Hello,

We fit out telecom rooms in offices and hospitals, and we need a rack mount fibre enclosure. Trunk cables come in at the rear and are spliced to pigtails inside; patch cords plug in at the front. We expect to take 4,000 a year.

It goes in one unit of a 19-inch rack to EIA-310: 482.6 mm across, mounting slots 465.1 x 31.75 mm apart, 43.65 mm high at most, with 450 mm between the posts. Our cabinets are shallow, so please stay within 230 mm behind the face of the posts. One person holds it up while putting in the screws: 3.5 kg at most. It ships in our present carton, 460 mm wide inside.

Each one serves 48 fibres on LC duplex connectors (IEC 61754-20). They arrive in up to four cables of 6 to 12 mm, with strength members up to 2.5 mm. Our splice sleeves are 40 mm long and 2.3 to 2.6 mm thick. No fibre may bend tighter than 30 mm. A 100 N pull on any one cable must not reach the glass. Cable armour and any metal housing must be earthed.

Splicing is done once, on a bench. With the box open, every splice must be within reach without tools. After that only patch cords change, but we must be able to clean the inner connectors from the aisle with the box still in the rack. People lean on these things: allow 100 N on the top.

The rooms are dry, -10 to 60 C. Plastics that hold fibre must be UL 94 V-0.

We can pay 75 euros each, connectors included, with tooling spread over three years. Our maker is a general enclosure firm: laser, punching, presses, folding, welding, machining and finishing in house, with outside suppliers for castings, extrusions, plastics, rubber, turned parts and standard hardware.

Regards

The designer's answer:

**What one rack unit leaves**

1. *Height.* I draw the case 43.3 mm high. Four coats of 0.07 mm lie in the stack (floor, flange, both faces of the cover), which makes 43.58 against 43.65. Inside, 40.9 mm is left.
2. *Loads.* There are three cases: 100 N rearward on one cable, 100 N down on the middle of the cover, and the box's own weight on its ears.

**A fixed box or a drawer**

3. I choose a fixed box. A drawer would flex the trunk fibres at every opening and add slides to a 75 euro product, for splicing that is done once. The price of this choice is that the cover's side screws sit behind the rack posts, so the box must leave the rack to be opened. The trunk needs a service loop.

**Finding room for 48 splices and the slack**

4. *Trays.* One tray of 180 x 100 x 12 mm holds 24 sleeves. Two side by side take 360 of the 424 mm inside, and the 64 left can't hold two slack drums of 60. I stack them instead.
5. *Slack.* Drums under the stack lose too: the upper latch reaches 30.2 mm, and a 20 mm drum would bring that to 50. So one drum stands on each side of the trays, with a radius of 30 mm at its foot.
6. *Behind the connectors.* A 42 mm plug and boot, measured from the optical plane at 201.5 mm, ends 159.5 mm from the rear wall. That is 33 mm from the trays and 31 from their latches, just enough for a 30 mm bend. This sets the 200 mm body depth.
7. *Access.* The trays open like a book on steel pins: the lid to 139 degrees, the upper tray to 98. Each then leans on the rear flange. The upper tray takes its fibres at the rear corners, near the hinge axis, so they move little. A leaf latch of 28 x 1 mm holds each piece above by 0.8 mm. Pushed 14 mm above its root, it frees the lid at 6 x 2300 x 2.33 x 0.8 / (12² x 30) = 6 N.

**Twenty-four connectors in one row, reachable from the aisle**

8. Laid flat, 24 adapters with 22 mm flanges need 528 mm. Upright at 15 mm pitch they span 354.
9. The front panel is a separate piece on four M3 screws in the pan's front lip. It is 426.0 mm wide and passes between ear legs 426.8 apart, so it can be drawn forward, as far as the pigtails' slack allows, while the ears stay in the rack.
10. The top is split. A 40 mm front strip comes off alone to bare the inner plugs on the bench.

**Keeping a cable pull off the glass**

11. Each cable passes a closed rubber grommet, which the installer cuts to suit. A tie holds the jacket to a bridge formed in the floor. The strength member goes into a brass post, where an M4 screw clamps it. At a friction of 0.2 on two faces, 250 N of clamping holds 100 N.
12. The post stands on two M4 screws. A pull 6 mm up, over a foot 4 mm from screw line to edge, loads them with 100 x 6 / 4 = 150 N together; one M4 of class 4.8 bears 2,700.
13. The pull then runs through floor, sides and ears into the rack. The outermost cable puts 85 N on the nearer ear, 19.2 mm from the slot to the case side. In a 36 x 3 mm section that is 85 x 19.2 / 54 = 30 MPa, against 235 for S235. Ears of the 1.21 mm case sheet would see 186. A push on the top asks for more than the cables do: 50 N on each ear, 118.5 mm behind the post's face, would twist ears of 1.9 mm to 3 x 50 x 118.5 / (36 x 1.9²) = 137 MPa in shear. That is over S235's limit of 135, even before the box's own weight, so the ears are of 3 mm sheet.

**Ears that fit both the rack and the carton**

14. Fixed ears make the box 482.6 mm wide, too wide for the carton. Mine are screwed on by three M4 screws in a pattern symmetric about mid-height. They ship turned inward, 440.0 mm over the screw heads, and the installer turns them over. One ear serves both sides.

**Sheet thin enough to lift, stiff enough to lean on**

15. The case uses about 0.25 m² of sheet. At 2 mm it would gain 0.25 x 0.79 x 7.85 = 1.6 kg and miss the mass limit. I take DC01 of 1.21 mm.
16. A flat cover would sag about 31 mm under 100 N over its 411 mm span, and the latches are only 12 below. Two 12 mm lips raise its second moment from 22 to 1,100 mm⁴. It then sags 0.6 mm at 99 MPa. The front strip has one lip only. Plain and 8 mm deep, it would give a second moment of 150 mm⁴ and 10,300 x 6.8 / 150 = 470 MPa, more than DC01 bears. So it is 10 mm deep with an 8 mm return flange along its foot, at the price of one more fold: the second moment is 740 mm⁴, and the strip sees 10,300 x 7.5 / 740 = 104 MPa.
17. M3 threads in plain 1.21 mm sheet have little more than two turns. Drawn collars make them 2.4 mm long, nearly five turns.
18. Toothed washers under the screws of cover, strip, panel and ears bite through the coat and earth each piece to the pan. Armour goes to an M4 stud. The coated ears give no sure contact with the rack, and a lead from this stud has no opening of its own, so a second M4 stud points out of the rear wall for a lead to the rack's earth.

**How each piece is made at 4,000 a year**

- Pan, cover, front strip: turret punched, rims brushed, folded, powder coated. This needs no large dies. It asks for one thickness, one bend radius and corner reliefs.
- Front panel: progressive die, because 76 holes each make 304,000 a year; then powder coated.
- Ears: progressive die, tumbled, powder coated.
- Trays, lid, spools: injection moulded in V-0 ABS, with draft on the tray walls and the drums, and a window under every tray tab. One mould makes both trays, which saves tooling.
- Grommets and splice holders: compression moulded EPDM, for the holders a grade rated V-0.
- Clamp posts: sawn from flat brass bar, drilled, tapped, tumbled and nickel plated.
- Bought: adapters, dust plugs, screws, clinch studs and nuts, knurled and hexagon nuts, washers, hinge pins.

**Order of assembly**

1. Clinch studs and ear nuts into the pan; coat the steel with threads and earth lands masked.
2. Push in the grommets.
3. Screw on the posts, run in their clamp screws, and fit the earth washers and nuts.
4. Fit the spools and their knurled nuts.
5. Fit the lower tray and its nuts, glue in the holders, add the upper tray and lid, and press in the hinge pins.
6. Screw the adapters to the front panel, plug their ports, and screw the panel to the pan.
7. Screw on the ears, turned inward.
8. Lower the front strip and cover and fit their six screws.

**Check against the brief**

- Rack fit: met; 482.6 mm with the ears outward, slots 465.1 x 31.75, 440.0 of the 450 between the posts.
- Height: met at nominal size, 43.58 mm. The margin is only 0.07, which coats of 0.09 use up, so the tolerances must be added up and the case drawn lower to suit, and folding accuracy must be tested on the first batch.
- Depth behind the posts' face: met, 212 of 230 mm with the earth stud in the rear wall.
- Mass: met, 2.81 of 3.5 kg.
- Carton: met, 440.0 of 460 mm.
- 48 fibres: met, with 48 ports and 48 places for sleeves of 2.3 to 2.6 mm.
- Four cables of 6 to 12 mm, members to 2.5: met; the clamp opens to 2.7.
- 30 mm bend: met on the drums (30.0) and tray guides (30.1), if the moulds err only upward. Behind the adapters it is to be tested with a full bundle: the pigtail ties lie only 27.5 mm from the boots, so nearby pigtails must sweep in at a slant, or the ties must move. The fibres that cross to the opened upper tray are to be tested too.
- 100 N cable pull: post screws and ears have margin; the clamp's grip, the floor round the post and the sides at the ear nuts are to be tested.
- 100 N on the top: met at the middle of the cover, 0.6 mm of 12 and 99 MPa, and, as a beam, at the middle of the front strip's rear edge, 104 MPa, both under DC01's yield of at least 140. Met in the rack too, with no support from below: even with the push at the case's rear edge, 203 mm behind the post's face, and half the box's 28 N on each, the ears see 3 x 64 x 203 / (36 x 3²) = 120 MPa in shear, against 135. A push at a rear corner, which loads one ear more than the other, is to be tested. With 110 N and no help from the other, that ear would see 207 MPa, so the sharing must be worked out first, or the ears drawn 4 mm thick. The cover's edges, where one lip carries most of the load, and local dishing are to be tested. Alone, that lip would see twice 99 MPa, over the 140, so it needs a return flange like the strip's.
- Splices within reach without tools: met; fingers alone open both latches.
- Cleaning from the aisle: to be tested. Four screws free the panel, but the pigtails are tied close behind their boots, so how far it comes forward depends on the slack left ahead of the ties. The boots need 40.5 mm to leave the case: a loop for that must be laid out there, or the ties moved.
- Earthing: to be tested. Screws and stud bond the pieces and the armour to the pan, and the second M4 stud, on a masked land of the rear wall, takes a lead to the rack's earth. The resistance of these bonds is still to be measured.
- Dry rooms, -10 to 60 C: to be tested. The steel isn't galvanised and the grommets are no water seal, so damp rooms are excluded.
- V-0: met by trays, lid, spools, adapters and splice holders. The holders hold fibre, so they are moulded in a rubber rated V-0, whose grip and glue joint are to be tested. The ties aren't specified yet; those on fibre must be V-0, which plain nylon usually isn't. The rubber grommets and the polyethylene dust plugs have no stated rating; please confirm that this is acceptable.
- Price: not costed; it must be, with tooling over 12,000 boxes, before release. Shared tray and ear tooling, the fixed box and the punched case serve it; brushing the rims works against it.

design.py (build123d, millimetres) builds the pieces and their assembly, and ends with product, the parts list, where each made piece names the folder of its shop programs. Its other words: bodies: what moves as one, the first standing still; joins: how the copies of a body hold; joints: a tree, each at 0 in the pose drawn; after: joints that move first; holds_by: the pair that keeps a setting, or hand, or load; stops: copies that meet at the end of a range; order: each copy with the way it comes from, and how far; show: about six seconds of the product at work; comes_out: pulls right out; limbs: a latch, tab or flap that bends as part of its piece; yearly: how many are made in a year; spec: the ratings, loads, sizes and flows of such a product; turn: leaves its place by turning; tools: tool points with their payload.

FILE: design.py
"""1U fibre patch and splice enclosure for 48 fibres. The rear wall lies at y = 0, the front panel at y = DEPTH."""
from math import asin, atan2, degrees, hypot, radians, tan

from build123d import *

# Case
WIDTH, DEPTH, HEIGHT = 430, 200, 43.3   # with its coats, under the 43.65 of EIA-310
SHEET = 1.21                            # 18 gauge; the inside radius of a bend is one thickness
BEND = 2 * SHEET                        # outside radius
EDGE_BREAK = 0.3                        # the cut rims of pan, cover and strip are brushed on both sides, in the flat
REAR_FLANGE, FRONT_STRIP, SEAM = 9, 40, 0.6
COAT_ROOM = 0.4                         # between coated faces that pass each other
SIDE_FLANGE, PAN_LIP = 8, 13.5
SKIRT, STRIP_SKIRT = 20, 14             # depth of the skirts; the strip's are short and end behind the ears
COVER_LIP, LIP, LIP_RETURN, LIP_X = 12, 10, 8, 204      # stiffening lips under the seams
RELIEF_W, RELIEF_L = 1.5, 3.1           # slots at the ends of the lips
SIDE_X = WIDTH / 2 - SHEET - COAT_ROOM
SIDE_TOP = HEIGHT - SHEET
PAN_DEPTH = DEPTH - SHEET
COVER_FROM, COVER_TO = REAR_FLANGE + SEAM, DEPTH - FRONT_STRIP - SEAM
STRIP_FROM = DEPTH - FRONT_STRIP
PANEL_X, PANEL_FOOT, PANEL_TOP, PANEL_FLANGE = SIDE_X - COAT_ROOM, 0.5, SIDE_TOP - COAT_ROOM / 2, 8
GAP_FROM, GAP_TO = 20, 70               # in the side flanges, for the punch that folds the rear wall

# Case screws: M3 in tapped collars, M4 in clinch nuts. Their toothed washers bite through the coat and earth each piece
COLLAR_H, CLINCH_HOLE, CLINCH_SHANK = 1.2, 5.4, 0.9
CLEAR = {3: 3.4, 4: 4.5}                # thread: clearance hole
WIDE = {3: 4}                           # the same across bends
SKIRT_SCREW_Z, TOOTHED_T = 31, 0.5
COVER_SCREWS = [(y, SKIRT_SCREW_Z) for y in (30, 139)]
STRIP_SCREWS = [(STRIP_FROM + STRIP_SKIRT / 2, SKIRT_SCREW_Z)]
LIP_SCREWS = [(x, 8.5) for x in (-180, -60, 60, 180)]

# Cable entries: two pairs of unequal pitch
ENTRY_X, ENTRY_Z = (-158, -105, 105, 165), 17
RING_D, RING_BORE, RING_H, RING_R = 26.5, 19.4, 2.2, 0.8
MEMBRANE_D, MEMBRANE, TEAR_WEB = 17.8, 1.4, 0.8
ENTRY_D, BEAD_D, BEAD_H = 22, 25, 2.4   # hole in the wall and the grommet's inner lip
GROOVE = 1.2                            # the coat on the wall and in the hole gives lips and neck their grip

# Cable anchors, pigtail ties and earth
BRIDGE_Y, BRIDGE_L, BRIDGE_W, BRIDGE_H = 23, 28, 5, 5      # for a cable of 6 to 12
PIGTAIL_TIES = [(x, 132) for x in (-60, 60)]
POST_L, POST_W, POST_H, POST_HOLE, POST_PITCH = 18, 8, 12, 3, 9      # the cross hole lies level with a tied cable
POST_Y, PAD_L, PAD_W, PAD_H, PAD_R = 51.5, 19, 9, 3.5, 3
POSTS = [(x + (POST_PITCH if x > 0 else -POST_PITCH) / 2, POST_Y) for x in ENTRY_X]      # the inner hole lies in line with the cable
POST_SCREWS = [(x + s * POST_PITCH / 2, y) for x, y in POSTS for s in (-1, 1)]
POST_SCREW, CLAMP_SCREW = 6, 8
CLAMP_Z = PAD_H + POST_SCREW + CLAMP_SCREW                 # under the clamp screw's head, with the clamp shut
EARTH, WASHER_T, LOCK_WASHER_T = (-131, 28), 0.8, 0.5
RACK_EARTH = (0, 17)                    # x and z of the stud in the rear wall, for a lead to the rack's earth

# Rack ears to EIA-310, 1U
RACK_W, RACK_HOLES, RACK_PITCH = 482.6, 465.1, 31.75
EAR_SHEET, EAR_H, EAR_R = 3, 42.5, 3
EAR_LEG, EAR_LEG_H, EAR_NECK = 31, 36, 8
GRIP_L, GRIP_W, GRIP_RELIEF = 14, 12, (7, 3)               # pull tab between the slots
SLOT_L, SLOT_W = 10, 6.6                # for M6 or 12-24 screws
EAR_HOLES = [(-17, -11), (-17, 11), (-25, 0)]              # in the leg, from the front face and the middle
EAR_W, SLOT_X = RACK_W / 2 - SIDE_X, RACK_HOLES / 2 - SIDE_X
EAR_Y = DEPTH + 2 * EAR_SHEET           # its front face
EAR_SCREWS = [(EAR_Y + y, HEIGHT / 2 + z) for y, z in EAR_HOLES]

# LC duplex adapters to IEC 61754-20, in the SC simplex footprint
PORTS, PORT_PITCH, PORT_Z = 24, 15, 24.5
CUTOUT_W, CUTOUT_H, ADAPTER_HOLES = 9.7, 13.2, 18
ADAPTER_W, ADAPTER_H, ADAPTER_L, FLANGE_H, FLANGE_T = 9.3, 12.8, 28, 22, 3
LC_PORT, LC_PITCH, LC_CATCH, LC_OFFSET = 4.69, 6.25, 9.9, -1.3
PORT_X = [(i - (PORTS - 1) / 2) * PORT_PITCH for i in range(PORTS)]

# Splice trays and lid
WALL, DRAFT, RIB_DRAFT, SHUT_OFF = 2, 1, 0.5, 3
TRAY_L, TRAY_W, TRAY_H, TRAY_R = 180, 100, 12, 4
TRAY_Y = 76.5
WALL_X, WALL_Y = TRAY_L / 2 - 1.6, TRAY_W / 2 - 1.6        # middles of the walls
LOOP_R, LOOP_Y, LOOP_ARC = 36.4, 12, 45                    # end walls
GUIDE_X, GUIDE_R, GUIDE_T = 48, 29.5, 1.6                  # a fibre drawn tight on the guides bends at 30
GUIDE_ARCS = [(0, 90), (-90, 50)]       # start and sweep; the other holder's fibres pass between the two
TAB_X, TAB_W, TAB_L, TAB_T = (-68, -32, 32, 68), 10, 6, 2
TAB_ROOT, WINDOW_LAP = 1.5, 0.3         # how far a tab and its window reach into the wall
TIE_X, TIE_Y, TIE_HOLE, TIE_BAR, TIE_ROOM = 84, 41, (4, 10.5), (8, 4.5), 1.5      # for ties of 2.5 x 1
STUD_X = 30
TRAY_STUDS = [(x, TRAY_Y) for x in (-STUD_X, STUD_X)]
LID_Z = SHEET + 2 * TRAY_H

# Splice holders: each slot takes two sleeves of 2.3 to 2.6, or one of 3
SLOTS, SLOT_PITCH, SEAT_D, SEAT_Z, THROAT, MOUTH = 6, 3.8, 2.2, (2.6, 5.1), 1.6, 2.6
HOLDER_L, HOLDER_W, HOLDER_H = 24, 24.4, 7.2
HOLDER_Y, RECESS, RECESS_PLAY = 28.3, 0.5, 0.8             # the innermost slot lies 61 from the far track

# Each tray carries the next, or the lid, on two hinge pins and holds it shut with a latch
HINGE_X, HINGE_Y, HINGE_Z = 81, -TRAY_W / 2 - 3.2, 3.5     # inner face of a cheek, and the axis over the underside of what swings
KNUCKLE_R, KNUCKLE_W, HINGE_PLAY = 3, 4, 0.3
PIN_D, PIN_L, EYE_D = 2.5, 8, 2.7
LUG_X, CHEEK_FOOT = HINGE_X - HINGE_PLAY, 7.5              # outer face of a lug, and the underside of a cheek
LATCH_W, LATCH_T, LATCH_LEAN, LATCH_ROOM, LATCH_PLAY = 28, 1, 8, 1.5, 0.2
LATCH_H, FLARE_H, FLARE = 17, 2, 1.2    # its top is a lead-in and a finger pad
NOSE_W, BARB = 10, 0.8
RAMP = 50                               # of a tray's nose: a lift of about 12 N cams the latch back
LATCH_Y = TRAY_W / 2 - WALL             # its inner face, at the root
BAY_X, BAY_Y = (15.5, 25), LATCH_Y - 1.2 - WALL / 2        # the front wall steps back behind the latch

# Slack spools
SPOOL_R, SPOOL_H, SPOOL_TAB_R, SPOOL_TAB_W = 30, 20, 42, 14
SPOOLS = [(x, 94) for x in (-142, 142)]

UP = (Align.CENTER, Align.CENTER, Align.MIN)
DOWN = (Align.CENTER, Align.CENTER, Align.MAX)


def folded(plane, start, end, *corners, t=SHEET):
    """Bent sheet: its middle line runs through the corners on a plane, from start to end along the normal."""
    with BuildPart() as sheet:
        with BuildSketch(plane.offset(start)):
            with BuildLine():
                FilletPolyline(*corners, radius=1.5 * t)
            trace(line_width=t)
        extrude(amount=end - start)
    return sheet.part


ACROSS = Plane(origin=(0, 0, 0), x_dir=(-1, 0, 0), z_dir=(0, 1, 0))    # sections across the case, along +y
MID = SHEET / 2
TOP = HEIGHT - MID


def hood(start, end):
    """The top of the case with both its skirts."""
    x = WIDTH / 2 - MID
    return folded(ACROSS, start, end, (-x, HEIGHT - SKIRT), (-x, TOP), (x, TOP), (x, HEIGHT - SKIRT))


def rim_edges(sheet):
    """Where the cut rim of a folded blank, one thickness wide, meets its two sides."""
    rim = sheet.faces().filter_by(GeomType.PLANE).filter_by(lambda face: face.area < SHEET * face.outer_wire().length / 2)
    return rim.edges().filter_by(lambda edge: abs(edge.length - SHEET) > 0.01)


def brushed(sheet):
    """A section of a blank with the edges of its rim broken."""
    return sheet.chamfer(EDGE_BREAK, None, rim_edges(sheet))


def on_sides(x, places):
    """Places (y, z) on both sides of the case, each with its z axis pointing outward."""
    return [Location((s * x, y, z), (0, s * 90, 0)) for s in (-1, 1) for y, z in places]


def on_front(y, places):
    """Places (x, z), each with its z axis pointing forward."""
    return [Location((x, y, z), (-90, 0, 0)) for x, z in places]


def make_pan():
    x, z, y = SIDE_X - MID, SIDE_TOP - MID, PAN_DEPTH - MID
    flange, flat = SIDE_X - SIDE_FLANGE, SIDE_X - BEND
    with BuildPart() as pan:
        # floor and sides, with their flanges
        add(brushed(folded(ACROSS, BEND, PAN_DEPTH - BEND, (-x, SIDE_TOP - BEND), (-x, MID), (x, MID), (x, SIDE_TOP - BEND))))
        for start, end in ((COVER_FROM, GAP_FROM), (GAP_TO, PAN_DEPTH - BEND)):
            add(brushed(folded(ACROSS, start, end, (-flange, z), (-x, z), (-x, MID), (x, MID), (x, z), (flange, z))))
        # front lip and rear wall; above its bend the wall has the case's full width
        add(folded(Plane.YZ, -flat, flat, (MID, BEND + SHEET), (MID, MID), (y, MID), (y, BEND + SHEET)))
        lip = Box(2 * flat, SHEET, PAN_LIP - BEND, align=UP, mode=Mode.PRIVATE)
        with Locations((0, y, BEND)):
            add(brushed(lip))
        add(brushed(folded(Plane.YZ, -WIDTH / 2, WIDTH / 2, (REAR_FLANGE, TOP), (MID, TOP), (MID, BEND))))
        with BuildSketch(Plane.XZ):
            with Locations([(x, ENTRY_Z) for x in ENTRY_X]):
                Circle(ENTRY_D / 2)
            with Locations(RACK_EARTH):
                Circle(4 / 2)           # for a clinch stud
        extrude(amount=-SHEET, mode=Mode.SUBTRACT)
        # tapped collars, and holes for the ears' clinch nuts
        with Locations(on_sides(SIDE_X, COVER_SCREWS + STRIP_SCREWS) + on_front(PAN_DEPTH, LIP_SCREWS)):
            Cylinder((3 + SHEET) / 2, SHEET + COLLAR_H, align=DOWN)
            Cylinder(3 / 2, SHEET + COLLAR_H, align=DOWN, mode=Mode.SUBTRACT)
        with Locations(on_sides(SIDE_X, EAR_SCREWS)):
            Cylinder(CLINCH_HOLE / 2, SHEET, align=DOWN, mode=Mode.SUBTRACT)
        # a tie bridge and a raised pad for the clamp post behind each entry, and bridges for the pigtails
        bridges = [Plane.YZ.shift_origin((0, BRIDGE_Y, 0)).offset(x) for x in ENTRY_X]
        bridges += [Plane.XZ.shift_origin((x, 0, 0)).offset(-y) for x, y in PIGTAIL_TIES]
        for lift, mode in ((SHEET, Mode.ADD), (0, Mode.SUBTRACT)):
            with BuildSketch(bridges):
                with Locations((0, lift)):
                    Trapezoid(BRIDGE_L, BRIDGE_H, 45, align=(Align.CENTER, Align.MIN))
            extrude(amount=BRIDGE_W / 2, both=True, mode=mode)
            with BuildSketch(Plane.XY.offset(lift)):
                with Locations(POSTS):
                    RectangleRounded(PAD_L + 2 * PAD_H, PAD_W + 2 * PAD_H, PAD_R + PAD_H)
            extrude(amount=PAD_H, taper=45, mode=mode)
        with Locations(POST_SCREWS):
            Hole(CLEAR[4] / 2)
        # holes for clinch studs
        with Locations(TRAY_STUDS + SPOOLS):
            Hole(3 / 2)
        with Locations(EARTH):
            Hole(4 / 2)
    return pan.part


def make_cover():
    rear, front = COVER_FROM + MID, COVER_TO - MID
    with BuildPart() as cover:
        add(hood(COVER_FROM, COVER_TO))
        with Locations([(0, y, HEIGHT) for y in (COVER_FROM, COVER_TO)]):
            Box(2 * (LIP_X + RELIEF_W), 2 * RELIEF_L, SHEET, align=DOWN, mode=Mode.SUBTRACT)
        add(folded(Plane.YZ, -LIP_X, LIP_X, (rear, HEIGHT - COVER_LIP), (rear, TOP), (front, TOP), (front, HEIGHT - COVER_LIP)))
        chamfer(rim_edges(cover), EDGE_BREAK)
        with Locations(on_sides(WIDTH / 2, COVER_SCREWS)):
            Cylinder(WIDE[3] / 2, SHEET, align=DOWN, mode=Mode.SUBTRACT)
    return cover.part


def make_front_strip():
    rear, skirt_end, foot = STRIP_FROM + MID, STRIP_FROM + STRIP_SKIRT, HEIGHT - LIP + MID
    with BuildPart() as strip:
        add(hood(STRIP_FROM, skirt_end))
        with Locations((0, STRIP_FROM, HEIGHT)):
            Box(2 * (LIP_X + RELIEF_W), 2 * RELIEF_L, SHEET, align=DOWN, mode=Mode.SUBTRACT)
        add(folded(Plane.YZ, -LIP_X, LIP_X, (STRIP_FROM + LIP_RETURN, foot), (rear, foot), (rear, TOP), (skirt_end, TOP)))
        chamfer(rim_edges(strip), EDGE_BREAK)
        # ahead of the skirts the top runs on flat, between the ears
        top = Box(WIDTH - 2 * BEND, FRONT_STRIP - STRIP_SKIRT / 2, SHEET, align=(Align.CENTER, Align.MAX, Align.MAX), mode=Mode.PRIVATE)
        with Locations((0, DEPTH, HEIGHT)):
            add(brushed(top))
        with Locations(on_sides(WIDTH / 2, STRIP_SCREWS)):
            Cylinder(WIDE[3] / 2, SHEET, align=DOWN, mode=Mode.SUBTRACT)
    return strip.part


def make_front_panel():
    """Screwed to the pan's lip alone, so that it comes off from the aisle between the mounted ears"""
    face, top = DEPTH - MID, PANEL_TOP - MID
    with BuildPart() as panel:
        with Locations((0, face, PANEL_FOOT)):
            Box(2 * PANEL_X, SHEET, PANEL_TOP - PANEL_FOOT, align=UP)
        with Locations((0, face, PANEL_TOP)):
            Box(2 * (LIP_X + RELIEF_W), SHEET, RELIEF_L, align=DOWN, mode=Mode.SUBTRACT)
        add(folded(Plane.YZ, -LIP_X, LIP_X, (DEPTH - PANEL_FLANGE, top), (face, top), (face, PANEL_FOOT)))
        with BuildSketch(Plane.XZ.offset(-DEPTH)):
            with Locations([(x, PORT_Z) for x in PORT_X]):
                Rectangle(CUTOUT_W, CUTOUT_H)
                with GridLocations(0, ADAPTER_HOLES, 1, 2):
                    Circle(2 / 2)       # tapped M2
            with Locations(LIP_SCREWS):
                Circle(WIDE[3] / 2)
        extrude(amount=SHEET, mode=Mode.SUBTRACT)
    return panel.part


def make_rack_ear():
    """The bend's outer corner lies on the z axis, the leg along -y and the slotted flange along +x."""
    mid = EAR_SHEET / 2
    with BuildPart() as ear:
        add(folded(Plane.XY, -EAR_LEG_H / 2, EAR_LEG_H / 2, (mid, -EAR_LEG), (mid, -mid), (EAR_W, -mid), t=EAR_SHEET))
        fillet(ear.edges().filter_by(Axis.X).group_by(Axis.Y)[0], EAR_R)
        with BuildSketch(Plane.XZ) as flange:
            step = (EAR_H - EAR_LEG_H) / 2
            Polygon((EAR_NECK, -EAR_LEG_H / 2), (EAR_NECK + step, -EAR_H / 2), (EAR_W, -EAR_H / 2),
                    (EAR_W, EAR_H / 2), (EAR_NECK + step, EAR_H / 2), (EAR_NECK, EAR_LEG_H / 2), align=None)
            fillet(flange.vertices().group_by(Axis.X)[-1], EAR_R)
        extrude(amount=EAR_SHEET)
        with BuildSketch(Plane.XZ):
            with Locations((SLOT_X, -RACK_PITCH / 2), (SLOT_X, RACK_PITCH / 2)):
                SlotOverall(SLOT_L, SLOT_W)
            with Locations((EAR_W, 0)):
                Rectangle(2 * GRIP_RELIEF[0], GRIP_W + 2 * GRIP_RELIEF[1])
        extrude(amount=EAR_SHEET, mode=Mode.SUBTRACT)
        add(folded(Plane.XY, -GRIP_W / 2, GRIP_W / 2, (SLOT_X, -mid), (EAR_W - mid, -mid), (EAR_W - mid, GRIP_L), t=EAR_SHEET))
        fillet(ear.edges().filter_by(Axis.X).group_by(Axis.Y)[-1], EAR_R)
        with BuildSketch(Plane.YZ):
            with Locations(EAR_HOLES):
                Circle(CLEAR[4] / 2)
        extrude(amount=EAR_SHEET, mode=Mode.SUBTRACT)
    return ear.part


def make_grommet():
    """Blind grommet; z = 0 is the outer face of the wall."""
    back = -GROOVE - BEAD_H
    with BuildPart() as grommet:
        with BuildSketch(Plane.XZ) as section:
            Polygon((0, 0), (RING_BORE / 2, 0), (RING_BORE / 2, back), (RING_BORE / 2 + 1, back), (BEAD_D / 2, -GROOVE - BEAD_H / 3),
                    (BEAD_D / 2, -GROOVE), (ENTRY_D / 2, -GROOVE), (ENTRY_D / 2, 0), (RING_D / 2, 0), (RING_D / 2, RING_H),
                    (RING_BORE / 2, RING_H), (RING_BORE / 2, TEAR_WEB), (MEMBRANE_D / 2, TEAR_WEB), (MEMBRANE_D / 2, MEMBRANE),
                    (0, MEMBRANE), align=None)
            fillet(section.vertices().group_by(Axis.Y)[-1], RING_R)
        revolve(axis=Axis.Z)
    return grommet.part


def make_clamp_post():
    """Two screws from below keep it from turning, and it fits either way round.

    In a cross hole the clamp screw squeezes the cable's strength member against a post screw's tip."""
    with BuildPart() as post:
        Box(POST_L, POST_W, POST_H, align=UP)
        with GridLocations(POST_PITCH, 0, 2, 1):
            Hole(4 / 2)                 # tapped M4
            with Locations((0, 0, POST_H / 2)):
                Cylinder(POST_HOLE / 2, POST_W, rotation=(90, 0, 0), mode=Mode.SUBTRACT)
    return post.part


# Each tab of a tray stands on the inner face of a wall and points inward, along its own y
TABS = [Location((x, -s * (WALL_Y - WALL / 2)), 90 - s * 90) for s in (-1, 1) for x in TAB_X]
TABS += [Location((s * (WALL_X - WALL / 2), 0), s * 90) for s in (-1, 1)]


def tray_windows():
    """The room under the tabs, open through the floor."""
    with BuildPart() as windows:
        with BuildSketch(Plane.XY.offset(TRAY_H - TAB_T)):
            with Locations(TABS), Locations((0, TAB_L / 2)):
                Rectangle(TAB_W, TAB_L + 2 * WINDOW_LAP)
        extrude(amount=TAB_T - TRAY_H, taper=-SHUT_OFF)
    return windows.part


def prism(start, end, *corners):
    """A profile in y and z, from start to end along x."""
    with BuildPart() as bar:
        with BuildSketch(Plane.YZ.offset(start)):
            Polygon(*corners, align=None)
        extrude(amount=end - start, dir=(1, 0, 0))
    return bar.part


def latch_y(z):
    """The inner face of the latch, which leans outward to pass the piece above."""
    return LATCH_Y + (z - WALL) * tan(radians(LATCH_LEAN))


def hinged_plate(ramp):
    """A tray's floor, or the lid: a plate with two hinge lugs and the nose that the latch below catches, square or on a ramp."""
    edge, rear, catch = LATCH_Y + LATCH_T, HINGE_Y - KNUCKLE_R, latch_y(TRAY_H + WALL + LATCH_PLAY)
    with BuildPart() as plate:
        with BuildSketch():
            RectangleRounded(TRAY_L, TRAY_W, TRAY_R)
            with Locations((0, edge)):
                Rectangle(LATCH_W + 2 * LATCH_ROOM, TRAY_R, align=(Align.CENTER, Align.MIN), mode=Mode.SUBTRACT)
        extrude(amount=WALL)
        add(prism(-NOSE_W / 2, NOSE_W / 2, (edge, 0), (catch + BARB, 0), (catch + BARB, WALL - BARB * tan(radians(ramp))),
                  (catch, WALL), (edge, WALL)))
        with BuildSketch([Plane.YZ.offset(x) for x in (-LUG_X, LUG_X - KNUCKLE_W)]):
            with Locations((HINGE_Y, HINGE_Z)):
                Circle(KNUCKLE_R)
            Polygon((rear, 0), (WALL / 2 - WALL_Y, 0), (WALL / 2 - WALL_Y, WALL), (rear, HINGE_Z), align=None)
            make_hull()
            with Locations((HINGE_Y, HINGE_Z)):
                Circle(EYE_D / 2, mode=Mode.SUBTRACT)
        extrude(amount=KNUCKLE_W)
    return plate.part


def make_tray_lid():
    """Its nose is square, so it stays shut until a finger draws the latch back."""
    return hinged_plate(ramp=0)

def make_splice_tray():
    """The hinged upper tray takes its fibres at the rear corners, along its axis and over the cables; the lower one at the front."""
    floor, rim = Plane.XY.offset(WALL), Plane.XY.offset(TRAY_H)
    with BuildPart() as tray:
        add(hinged_plate(RAMP))
        # walls, open at the four corners, and the guides that keep the bend
        with BuildSketch(floor) as walls:
            with BuildLine():
                x = WALL_X - LOOP_R
                rear = CenterArc((x, -LOOP_Y), LOOP_R, -LOOP_ARC, LOOP_ARC)
                front = CenterArc((x, LOOP_Y), LOOP_R, 0, LOOP_ARC)
                Line(rear @ 1, front @ 0)
                offset(amount=WALL / 2)
            make_face()
            for start, sweep in GUIDE_ARCS:
                SlotArc(CenterArc((GUIDE_X, LOOP_Y), GUIDE_R, start, sweep, mode=Mode.PRIVATE), GUIDE_T)
                SlotArc(CenterArc((GUIDE_X, -LOOP_Y), GUIDE_R, -start, -sweep, mode=Mode.PRIVATE), GUIDE_T)
            add(walls.sketch_local, rotation=180)
            with Locations((0, -WALL_Y)):
                SlotOverall(TRAY_L - 2 * TRAY_R, WALL)
            with BuildLine():
                half = [(BAY_X[0], BAY_Y), (BAY_X[1], WALL_Y), (TRAY_L / 2 - TRAY_R - WALL / 2, WALL_Y)]
                FilletPolyline(*[(-x, y) for x, y in reversed(half)], *half, radius=TRAY_H)
                offset(amount=WALL / 2)
            make_face()
        extrude(amount=TRAY_H - WALL, taper=DRAFT)
        fillet(tray.edges(Select.LAST).filter_by_position(Axis.Z, WALL, WALL), WALL / 4)
        # tabs that keep the fibres down
        with BuildSketch(rim):
            with Locations(TABS), Locations((0, (TAB_L - TAB_ROOT) / 2)):
                RectangleRounded(TAB_W, TAB_L + TAB_ROOT, 1)
        extrude(amount=-TAB_T)
        add(tray_windows(), mode=Mode.SUBTRACT)
        # a raised bar over a slot at each entry: the tie passes under it, within the floor
        for size, low, mode in ((TIE_HOLE, 0, Mode.SUBTRACT), (TIE_BAR, TIE_ROOM, Mode.ADD)):
            with BuildSketch(Plane.XY.offset(low)):
                with GridLocations(2 * TIE_X, 2 * TIE_Y, 2, 2):
                    Rectangle(*size)
            extrude(amount=WALL, mode=mode)
        # recesses for the splice holders, and stud holes
        with BuildSketch(floor):
            with GridLocations(0, 2 * HOLDER_Y, 1, 2):
                Rectangle(HOLDER_L + 2 * RECESS_PLAY, HOLDER_W + 2 * RECESS_PLAY)
        extrude(amount=-RECESS, taper=45, mode=Mode.SUBTRACT)
        with GridLocations(2 * STUD_X, 0, 2, 1):
            Hole(CLEAR[3] / 2)
        # cheeks with closed eyes, outside the lugs of the piece above
        with BuildSketch([Plane.YZ.offset(x) for x in (-HINGE_X - KNUCKLE_W, HINGE_X)]):
            with Locations((HINGE_Y, CHEEK_FOOT)):
                Rectangle(2 * KNUCKLE_R, TRAY_H + HINGE_Z - CHEEK_FOOT, align=(Align.CENTER, Align.MIN))
                Rectangle(-WALL_Y - HINGE_Y, TRAY_H - CHEEK_FOOT, align=Align.MIN)
            with Locations((HINGE_Y, TRAY_H + HINGE_Z)):
                Circle(KNUCKLE_R)
                Circle(PIN_D / 2, mode=Mode.SUBTRACT)
        extrude(amount=KNUCKLE_W)
        inner = [face for face in tray.faces().filter_by(Axis.X) if abs(abs(face.center().X) - HINGE_X) < 0.01]
        draft(inner, Plane.XY.offset(CHEEK_FOOT), RIB_DRAFT)
        # latch: a spring leaf with a window for the nose
        knee = LATCH_H - FLARE_H
        leaf = [(LATCH_Y, WALL), (latch_y(knee), knee), (latch_y(knee) + FLARE, LATCH_H)]
        add(prism(-LATCH_W / 2, LATCH_W / 2, *leaf, *[(y + LATCH_T, z) for y, z in reversed(leaf)]))
        fillet(tray.edges().sort_by_distance((0, LATCH_Y, WALL))[0], LATCH_T / 2)
        with Locations((0, TRAY_W / 2, TRAY_H + WALL + LATCH_PLAY)):
            Box(NOSE_W + 2 * LATCH_ROOM, 4 * LATCH_T, WALL + LATCH_T, align=DOWN, mode=Mode.SUBTRACT)
    return tray.part


def make_splice_holder():
    """Soft rubber: its ribs give, so that a sleeve is gripped along its length and stays straight."""
    with BuildPart() as holder:
        with BuildSketch(Plane.YZ):
            Rectangle(HOLDER_W, HOLDER_H, align=(Align.CENTER, Align.MIN))
            with GridLocations(SLOT_PITCH, 0, SLOTS, 1):
                with Locations([(0, z) for z in SEAT_Z]):
                    Circle(SEAT_D / 2, mode=Mode.SUBTRACT)
                with Locations((0, HOLDER_H)):
                    Rectangle(THROAT, HOLDER_H - SEAT_Z[0], align=(Align.CENTER, Align.MAX), mode=Mode.SUBTRACT)
                    Trapezoid(MOUTH, SEAT_D / 2, 60, rotation=180, align=(Align.CENTER, Align.MIN), mode=Mode.SUBTRACT)
        extrude(amount=HOLDER_L / 2, both=True)
    return holder.part


def make_spool():
    with BuildPart() as spool:
        with BuildSketch():
            Circle(SPOOL_R)
        extrude(amount=SPOOL_H, taper=-DRAFT)
        with BuildSketch(Plane.XY.offset(SPOOL_H)):
            with PolarLocations(0, 2, angular_range=180):
                RectangleRounded(2 * SPOOL_TAB_R, SPOOL_TAB_W, 4)
        extrude(amount=-WALL)
        with BuildSketch(Plane.XY.offset(WALL)):
            Circle(SPOOL_R - WALL)
        extrude(amount=SPOOL_H - WALL, taper=-DRAFT, mode=Mode.SUBTRACT)
        fillet(spool.edges().filter_by(GeomType.CIRCLE).filter_by_position(Axis.Z, WALL, WALL), WALL / 2)
        Hole(CLEAR[3] / 2)
    return spool.part


# Bought parts

def make_adapter():
    """LC duplex adapter; z = 0 is the flange's seat, and the optical plane lies in the middle of the flange."""
    with BuildPart() as adapter:
        Box(ADAPTER_W, FLANGE_H, FLANGE_T, align=UP)
        with GridLocations(0, ADAPTER_HOLES, 1, 2):
            Hole(2.5 / 2)
        with Locations((0, 0, FLANGE_T / 2)):
            Box(ADAPTER_W, ADAPTER_H, ADAPTER_L)
        ports = [Location((LC_OFFSET, s * LC_PITCH / 2, FLANGE_T / 2), (turn, 0, 0)) for s in (-1, 1) for turn in (0, 180)]
        beside = (Align.MIN, Align.CENTER, Align.MIN)
        with Locations(ports):
            with Locations((0, 0, 1)):
                Box(LC_PORT, LC_PORT, ADAPTER_L / 2, align=UP, mode=Mode.SUBTRACT)
                Box(5, 4.4, LC_CATCH - 1, align=beside, mode=Mode.SUBTRACT)         # room for the latch's ears, up to the catch
                Box(5, 2.6, ADAPTER_L / 2, align=beside, mode=Mode.SUBTRACT)        # slot for the latch's beam
            Cylinder(2.9 / 2, 4, align=UP)                                          # sleeve holder
            Cylinder(1.25 / 2, 4, align=UP, mode=Mode.SUBTRACT)
    return adapter.part


def make_dust_plug():
    with BuildPart() as plug:
        Box(7, 12, 1.5, align=UP)
        Box(1.5, 8, 5, align=UP)
        with GridLocations(0, LC_PITCH, 1, 2):
            Box(LC_PORT + 0.03, LC_PORT + 0.03, 6, align=DOWN)
    return plug.part


def make_screw(d, length):
    """ISO 7045 pan head with a cross recess."""
    head, height = {2: (4, 1.6), 3: (5.6, 2.4), 4: (8, 3.1)}[d]
    with BuildPart() as screw:
        Cylinder(head / 2, height, align=UP)
        fillet(screw.edges().sort_by(Axis.Z)[-1], height / 2)
        Cylinder(d / 2, length, align=DOWN)
        with Locations((0, 0, height)), PolarLocations(0, 2, angular_range=180):
            Box(head / 2, d / 5, height / 2, align=DOWN, mode=Mode.SUBTRACT)
    return screw.part


def make_toothed_screw(d, length):
    """The same with a captive toothed washer, whose underside is z = 0. It is drawn pressed flat"""
    with BuildPart() as screw:
        Cylinder(d, TOOTHED_T, align=UP)
        with Locations((0, 0, TOOTHED_T)):
            add(make_screw(d, length))
    return screw.part


def make_stud(d, length):
    with BuildPart() as stud:
        Cylinder(d / 2, length, align=UP)
    return stud.part


def make_clinch_nut():
    with BuildPart() as nut:
        Cylinder(7.9 / 2, 2, align=UP)
        Cylinder(CLINCH_HOLE / 2, CLINCH_SHANK, align=DOWN)
        Hole(4 / 2)
    return nut.part


def make_knurled_nut():
    with BuildPart() as nut:
        Cylinder(6 / 2, 3.9, align=UP)
        with Locations((0, 0, 3.9)):
            Cylinder(12 / 2, 3, align=UP)
        Hole(3 / 2)
    return nut.part


def make_washer(outside, thickness):
    with BuildPart() as washer:
        Cylinder(outside / 2, thickness, align=UP)
        Hole(4.3 / 2)
    return washer.part


def make_earth_nut():
    with BuildPart() as nut:
        with BuildSketch():
            RegularPolygon(7 / 2, 6, major_radius=False)
            Circle(4 / 2, mode=Mode.SUBTRACT)
        extrude(amount=3.2)
    return nut.part


if __name__ == "__main__":
    ear, grommet, post, spool = make_rack_ear(), make_grommet(), make_clamp_post(), make_spool()
    tray, holder, adapter, plug, nut = make_splice_tray(), make_splice_holder(), make_adapter(), make_dust_plug(), make_knurled_nut()
    m2, post_screw, clamp_screw = make_screw(2, 5), make_screw(4, POST_SCREW), make_screw(4, CLAMP_SCREW)
    m3, m4, stud, pin, clinch_nut = make_toothed_screw(3, 6), make_toothed_screw(4, 8), make_stud(3, 10), make_stud(PIN_D, PIN_L), make_clinch_nut()
    trays = [Location((0, TRAY_Y, SHEET + i * TRAY_H)) for i in range(2)]
    pins = on_sides(HINGE_X + KNUCKLE_W - PIN_L, [(HINGE_Y, TRAY_H + HINGE_Z)])
    ports = on_front(DEPTH, [(x, PORT_Z) for x in PORT_X])
    mouths = [Pos(LC_OFFSET, 0, FLANGE_T / 2) * Rot(turn, 0, 0) * Pos(0, 0, ADAPTER_L / 2) for turn in (0, 180)]
    ear_x, post_z = SIDE_X + EAR_SHEET, SHEET + PAD_H
    earth_stud, lock_washer, earth_washer, earth_nut = make_stud(4, 10), make_washer(8, LOCK_WASHER_T), make_washer(9, WASHER_T), make_earth_nut()
    lands = [Location((*EARTH, SHEET)), Location((RACK_EARTH[0], 0, RACK_EARTH[1]), (90, 0, 0))]
    assembly = Compound(children=[
        Location() * make_pan(),  # Pan-1
        Location() * make_cover(),  # Cover-1
        Location() * make_front_strip(),  # Front strip-1
        Location() * make_front_panel(),  # Front panel-1
        *[Location((x, 0, ENTRY_Z), (90, 0, 0)) * grommet for x in ENTRY_X],  # Grommet
        # The ears are turned inward for shipping, and span RACK_W when turned over on the same screws
        Location((-ear_x, EAR_Y, HEIGHT / 2)) * ear,  # Rack ear-1
        Location((ear_x, EAR_Y, HEIGHT / 2), (0, 180, 0)) * ear,  # Rack ear-2
        *[place * m4 for place in on_sides(ear_x, EAR_SCREWS)],  # Ear screw
        *[place * Rot(180, 0, 0) * clinch_nut for place in on_sides(SIDE_X - SHEET, EAR_SCREWS)],  # Ear nut
        *[place * m3 for place in on_sides(WIDTH / 2, COVER_SCREWS)],  # Cover screw
        *[place * m3 for place in on_sides(WIDTH / 2, STRIP_SCREWS)],  # Strip screw
        *[place * m3 for place in on_front(DEPTH, LIP_SCREWS)],  # Panel screw
        *[Location((*at, post_z)) * post for at in POSTS],  # Clamp post
        *[Location((*at, PAD_H), (180, 0, 0)) * post_screw for at in POST_SCREWS],  # Post screw
        *[Location((x, POST_Y, CLAMP_Z)) * clamp_screw for x in ENTRY_X],  # Clamp screw
        *[land * Pos(0, 0, -SHEET) * earth_stud for land in lands],  # Earth stud
        *[land * lock_washer for land in lands],  # Lock washer
        *[land * Pos(0, 0, LOCK_WASHER_T) * earth_washer for land in lands],  # Earth washer
        *[land * Pos(0, 0, LOCK_WASHER_T + WASHER_T) * earth_nut for land in lands],  # Earth nut
        *[Location(at) * stud for at in SPOOLS],  # Spool stud
        *[Location((*at, SHEET), 45) * spool for at in SPOOLS],  # Spool
        *[Location((*at, SHEET + WALL)) * nut for at in SPOOLS],  # Spool nut
        *[Location(at) * stud for at in TRAY_STUDS],  # Tray stud
        *[place * tray for place in trays],  # Splice tray
        *[place * Pos(0, y, WALL - RECESS) * holder for place in trays for y in (-HOLDER_Y, HOLDER_Y)],  # Splice holder
        *[place * eye * pin for place in trays for eye in pins],  # Hinge pin
        *[Location((*at, SHEET + WALL)) * nut for at in TRAY_STUDS],  # Tray nut
        Location((0, TRAY_Y, LID_Z)) * make_tray_lid(),  # Tray lid-1
        *[port * adapter for port in ports],  # Adapter
        *[port * Pos(0, s * ADAPTER_HOLES / 2, FLANGE_T) * m2 for port in ports for s in (-1, 1)],  # Adapter screw
        *[port * mouth * plug for mouth in mouths for port in ports],  # Dust plug
    ])


def copies(name, count, first=1):
    return [f"{name}-{i}" for i in range(first, first + count)]


def put(names, way, travel):
    return {"put": names, "from": way, "travel": travel}


def leaning(z, back):
    """The angle at which a leaf with its axis at the height z, and its back so far over that axis, lies on the rear flange."""
    rise, run = HEIGHT - z, REAR_FLANGE - TRAY_Y - HINGE_Y
    return round(degrees(atan2(rise, run) - asin(back / hypot(rise, run))), 1)


def toothed(d, length, pitch):
    return {"bought": f"pan head screw M{d}x{length} with captive toothed washer, DIN 6900-4", "material": "bolt steel 23MnB4", "finish": "zinc steel",
            "threads": [{"male": True, "d": d, "pitch": pitch, "from": [0, 0, 0], "to": [0, 0, TOOTHED_T - length]}]}


ABOVE, BELOW, LEFT, RIGHT, FRONT, REAR = [0, 0, 1], [0, 0, -1], [-1, 0, 0], [1, 0, 0], [0, 1, 0], [0, -1, 0]
PAINT, PLASTIC = "#262626 paint", "#eeeeea plastic"
STUDS = copies("Tray stud", 2) + copies("Spool stud", 2) + ["Earth stud-1"]
COVER_LIFT, EAR_AWAY, LATCH_BACK, LATCH_ROOT = 150, 60, 5.3, WALL + LATCH_PLAY
TRAY_AXIS, LID_AXIS = SHEET + TRAY_H + HINGE_Z, LID_Z + HINGE_Z
TRAY_OPEN, LID_OPEN = leaning(TRAY_AXIS, TRAY_H + WALL - HINGE_Z), leaning(LID_AXIS, WALL - HINGE_Z)
UNSCREWED, NUT_AWAY = 16 * 360, 70 * 360
COVER_OFF = {f"cover screw {i}": UNSCREWED for i in range(1, 5)}
STRIP_OFF = {f"strip screw {i}": UNSCREWED for i in range(1, 3)}
EARS_OFF = {f"ear screw {i}": UNSCREWED for i in range(1, 7)}
CLAMPS_OUT = {f"clamp screw {i}": UNSCREWED for i in range(1, 5)}
NUTS_OFF = {f"tray nut {i}": NUT_AWAY for i in range(1, 3)}
SCREWED = {name: ["-".join(name.capitalize().rsplit(" ", 1))] for name in COVER_OFF | STRIP_OFF | EARS_OFF | CLAMPS_OUT | NUTS_OFF}
OPEN_CASE = {"cover": COVER_LIFT}


def screw_joints(ends, places, pitch, **more):
    return [{"name": name, "type": "screw", "on": "case", "moves": name, "at": list(place.position), "axis": list(place.z_axis.direction),
             "pitch": pitch, "range": [0, end], "comes_out": True, **more} for (name, end), place in zip(ends.items(), places)]


product = {
    "name": "1U rack mount fibre patch and splice enclosure",
    "yearly": 4000,
    "pieces": {
        "Pan": {"folder": "pan", "material": "steel DC01", "finish": PAINT},
        "Cover": {"folder": "cover", "material": "steel DC01", "finish": PAINT},
        "Front strip": {"folder": "front_strip", "material": "steel DC01", "finish": PAINT},
        "Front panel": {"folder": "front_panel", "material": "steel DC01", "finish": PAINT},
        "Rack ear": {"folder": "rack_ear", "material": "mild steel S235", "finish": PAINT},
        "Grommet": {"folder": "grommet", "material": "rubber EPDM", "finish": "black rubber"},
        "Clamp post": {"folder": "clamp_post", "material": "brass C360", "finish": "nickel"},
        "Splice tray": {"folder": "splice_tray", "material": "ABS V0", "finish": PLASTIC},
        "Splice holder": {"folder": "splice_holder", "material": "rubber EPDM V0", "finish": "black rubber"},
        "Tray lid": {"folder": "tray_lid", "material": "ABS V0", "finish": PLASTIC},
        "Spool": {"folder": "spool", "material": "ABS V0", "finish": PLASTIC},
        "Adapter": {"bought": "LC duplex adapter, flanged, single mode", "material": "PBT-GF30 V0", "finish": "#1c5fc4 plastic", "grams": 3},
        "Dust plug": {"bought": "LC duplex dust plug", "material": "LDPE", "finish": "white plastic", "grams": 0.4},
        "Adapter screw": {"bought": "ISO7045 M2x5"},
        "Cover screw": toothed(3, 6, 0.5),
        "Strip screw": toothed(3, 6, 0.5),
        "Panel screw": toothed(3, 6, 0.5),
        "Ear screw": toothed(4, 8, 0.7),
        "Post screw": {"bought": "ISO7045 M4x6"},
        "Clamp screw": {"bought": "ISO7045 M4x8"},
        "Hinge pin": {"bought": "half-knurled hinge pin 2.5x8", "material": "stainless steel 303", "finish": "stainless steel"},      # the knurl lies in the cheek and is left off
        "Tray stud": {"bought": "STUD M3x10"},
        "Spool stud": {"bought": "STUD M3x10"},
        "Earth stud": {"bought": "STUD M4x10"},
        "Ear nut": {"bought": "CLINCH M4"},
        "Tray nut": {"bought": "DIN466 M3"},
        "Spool nut": {"bought": "DIN466 M3"},
        "Lock washer": {"bought": "DIN 6798 A 4.3 serrated lock washer", "material": "spring steel", "finish": "zinc steel"},      # drawn pressed flat
        "Earth washer": {"bought": "ISO7089 M4"},
        "Earth nut": {"bought": "ISO4032 M4"},
    },
    "bodies": {"case": ["Pan-1"], "cover": ["Cover-1"], "strip": ["Front strip-1"], "lid": ["Tray lid-1"],
               "upper tray": ["Splice tray-2", *copies("Splice holder", 2, 3), *copies("Hinge pin", 2, 3)],
               "left ear": ["Rack ear-1"], "right ear": ["Rack ear-2"], **SCREWED},
    "joins": [*[[stud, "Pan-1", "press"] for stud in [*STUDS, "Earth stud-2", *copies("Ear nut", 6)]],
              *[[grommet, "Pan-1", "snap"] for grommet in copies("Grommet", 4)],
              *[[plug, f"Adapter-{i % PORTS + 1}", "press"] for i, plug in enumerate(copies("Dust plug", 2 * PORTS))],
              *[[f"{piece}-{i + 1}", f"Splice tray-{i // 2 + 1}", how] for piece, how in (("Hinge pin", "press"), ("Splice holder", "glue")) for i in range(4)],
              ["Splice tray-2", "Splice tray-1", "snap"], ["Tray lid-1", "Splice tray-2", "snap"]],      # the latches
    "joints": [
        *screw_joints(COVER_OFF, on_sides(WIDTH / 2, COVER_SCREWS), 0.5),
        *screw_joints(STRIP_OFF, on_sides(WIDTH / 2, STRIP_SCREWS), 0.5),
        *screw_joints(EARS_OFF, on_sides(SIDE_X, EAR_SCREWS), 0.7),
        *screw_joints(CLAMPS_OUT, [Location((x, POST_Y, CLAMP_Z)) for x in ENTRY_X], 0.7, after=OPEN_CASE),
        *screw_joints(NUTS_OFF, [Location((*at, SHEET + WALL)) for at in TRAY_STUDS], 0.5, after=OPEN_CASE | {"upper tray": TRAY_OPEN}),
        *[{"name": name, "type": "turn-slide", "on": "case", "moves": name, "at": [s * (SIDE_X + EAR_SHEET / 2), EAR_SCREWS[0][0], HEIGHT / 2],
           "axis": FRONT, "about": [0, s, 0], "range": {"slide": [0, EAR_AWAY], "turn": [0, 180]}, "comes_out": True, "holds_by": [screw, ear],
           "after": {**EARS_OFF, f"{name}.slide": EAR_AWAY}}
          for name, s, ear, screw in (("left ear", -1, "Rack ear-1", "Ear screw-1"), ("right ear", 1, "Rack ear-2", "Ear screw-4"))],
        # cover and strip are screwed down, and a hand lifts them once they are free
        *[{"name": name, "type": "slide", "on": "case", "moves": name, "at": [0, y, HEIGHT], "axis": ABOVE,
           "range": [0, COVER_LIFT], "comes_out": True, "holds_by": "hand", "after": screws}
          for name, y, screws in (("cover", (COVER_FROM + COVER_TO) / 2, COVER_OFF), ("strip", DEPTH - FRONT_STRIP / 2, STRIP_OFF))],
        {"name": "upper tray", "type": "hinge", "on": "case", "moves": "upper tray", "at": [0, TRAY_Y + HINGE_Y, TRAY_AXIS], "axis": RIGHT,
         "range": [0, TRAY_OPEN], "after": OPEN_CASE | {"tray latch": LATCH_BACK}, "holds_by": ["Splice tray-2", "Splice tray-1"]},
        {"name": "lid", "type": "hinge", "on": "upper tray", "moves": "lid", "at": [0, TRAY_Y + HINGE_Y, LID_AXIS], "axis": RIGHT,
         "range": [0, LID_OPEN], "after": OPEN_CASE | {"latch": LATCH_BACK}, "holds_by": ["Tray lid-1", "Splice tray-2"]},
    ],
    "limbs": [{"name": name, "of": f"Splice tray-{i + 1}", "axis": LEFT, "range": [0, LATCH_BACK],
               "box": [[-(LATCH_W + LATCH_ROOM) / 2, LATCH_Y - LATCH_T / 2, LATCH_ROOT], [(LATCH_W + LATCH_ROOM) / 2, TRAY_W, LATCH_H + LATCH_T]],
               "at": [0, TRAY_Y + latch_y(LATCH_ROOT) + LATCH_T / 2, SHEET + i * TRAY_H + LATCH_ROOT]} for i, name in enumerate(("tray latch", "latch"))],
    "stops": [{"joint": "cover", "at": 0, "between": ["Cover-1", "Pan-1"]},
              {"joint": "strip", "at": 0, "between": ["Front strip-1", "Pan-1"]},
              *[{"joint": name, "at": 0, "between": [f"Clamp screw-{i + 1}", f"Post screw-{POST_SCREWS.index((ENTRY_X[i], POST_Y)) + 1}"]}
                for i, name in enumerate(CLAMPS_OUT)],
              {"joint": "upper tray", "at": 0, "between": ["Splice tray-2", "Splice tray-1"]},
              {"joint": "upper tray", "at": TRAY_OPEN, "between": ["Tray lid-1", "Pan-1"]},
              {"joint": "lid", "at": 0, "between": ["Tray lid-1", "Splice tray-2"]},
              {"joint": "lid", "at": LID_OPEN, "between": ["Tray lid-1", "Pan-1"]}],

    "order": [
        {"put": ["Pan-1"]},
        put(STUDS, BELOW, 35),
        {"put": ["Earth stud-2"], "path": [[0, 20, 0], [0, 0, 40]]},
        {"put": copies("Ear nut", 3), "path": [[12, 0, 0], [0, 0, 40]]},
        {"put": copies("Ear nut", 3, 4), "path": [[-12, 0, 0], [0, 0, 40]]},
        put(copies("Grommet", 4), REAR, 10),
        put(copies("Clamp post", 4), ABOVE, 50),
        put(copies("Post screw", 8), BELOW, 15),
        put(copies("Clamp screw", 4), ABOVE, 40),
        put(["Lock washer-1"], ABOVE, 50),
        put(["Earth washer-1"], ABOVE, 50),
        put(["Earth nut-1"], ABOVE, 50),
        put(["Lock washer-2"], REAR, 20),
        put(["Earth washer-2"], REAR, 20),
        put(["Earth nut-2"], REAR, 20),
        put(copies("Spool", 2), ABOVE, 50),
        put(copies("Spool nut", 2), ABOVE, 50),
        put(["Splice tray-1"], ABOVE, 50),
        put(copies("Tray nut", 2), ABOVE, 50),
        put(copies("Splice holder", 2), ABOVE, 50),
        put(["Splice tray-2"], ABOVE, 50),
        put(copies("Splice holder", 2, 3), ABOVE, 40),
        put(["Tray lid-1"], ABOVE, 40),
        {"put": ["Hinge pin-1", "Hinge pin-3"], "path": [[-12, 0, 0], [0, 0, 40]]},
        {"put": ["Hinge pin-2", "Hinge pin-4"], "path": [[12, 0, 0], [0, 0, 40]]},
        {"group": "front", "steps": [
            {"put": ["Front panel-1"]},
            put(copies("Adapter", PORTS), FRONT, 20),
            put(copies("Adapter screw", 2 * PORTS), FRONT, 25),
            put(copies("Dust plug", PORTS), FRONT, 15),
            put(copies("Dust plug", PORTS, PORTS + 1), REAR, 45)]},
        put(["@front"], FRONT, 50),
        put(copies("Panel screw", 4), FRONT, 30),
        put(["Rack ear-1"], LEFT, 30),
        put(["Rack ear-2"], RIGHT, 30),
        put(copies("Ear screw", 3), LEFT, 15),
        put(copies("Ear screw", 3, 4), RIGHT, 15),
        put(["Front strip-1"], ABOVE, 30),
        put(["Cover-1"], ABOVE, 30),
        put([*copies("Cover screw", 2), "Strip screw-1"], LEFT, 15),
        put([*copies("Cover screw", 2, 3), "Strip screw-2"], RIGHT, 15),
    ],
    "show": [{"move": COVER_OFF | STRIP_OFF | EARS_OFF, "seconds": 0.6},
             {"move": {"cover": COVER_LIFT, "strip": COVER_LIFT, "left ear.slide": EAR_AWAY, "right ear.slide": EAR_AWAY}, "seconds": 1.2},
             {"move": {"latch": LATCH_BACK, "left ear.turn": 180, "right ear.turn": 180}, "seconds": 0.8},
             {"move": {"lid": LID_OPEN, "left ear.slide": 0, "right ear.slide": 0}, "seconds": 1.3},
             {"move": {"lid": 0, **dict.fromkeys(EARS_OFF, 0)}, "seconds": 1},
             {"move": {"latch": 0, "tray latch": LATCH_BACK}, "seconds": 0.2},
             {"move": {"upper tray": TRAY_OPEN}, "seconds": 1.2},
             {"move": {"tray latch": 0}, "seconds": 0.2}],
    "spec": {"size": [440.0, 229.3, HEIGHT], "grams": 2810, "watts": 0,
             "mates": [["Rack ear-1", "rack 19 1U"], ["Adapter-1", "LC adapter"]],
             "swap": {"pull": FRONT, "grip": "Rack ear-1", "tools": True},
             "loads": [{"on": "Clamp post-1", "newtons": 100, "way": REAR, "at": [ENTRY_X[0], POST_Y, SHEET + PAD_H + POST_H / 2]},
                       {"on": "Cover-1", "newtons": 100, "way": BELOW, "at": [0, (COVER_FROM + COVER_TO) / 2, HEIGHT]}]},
}
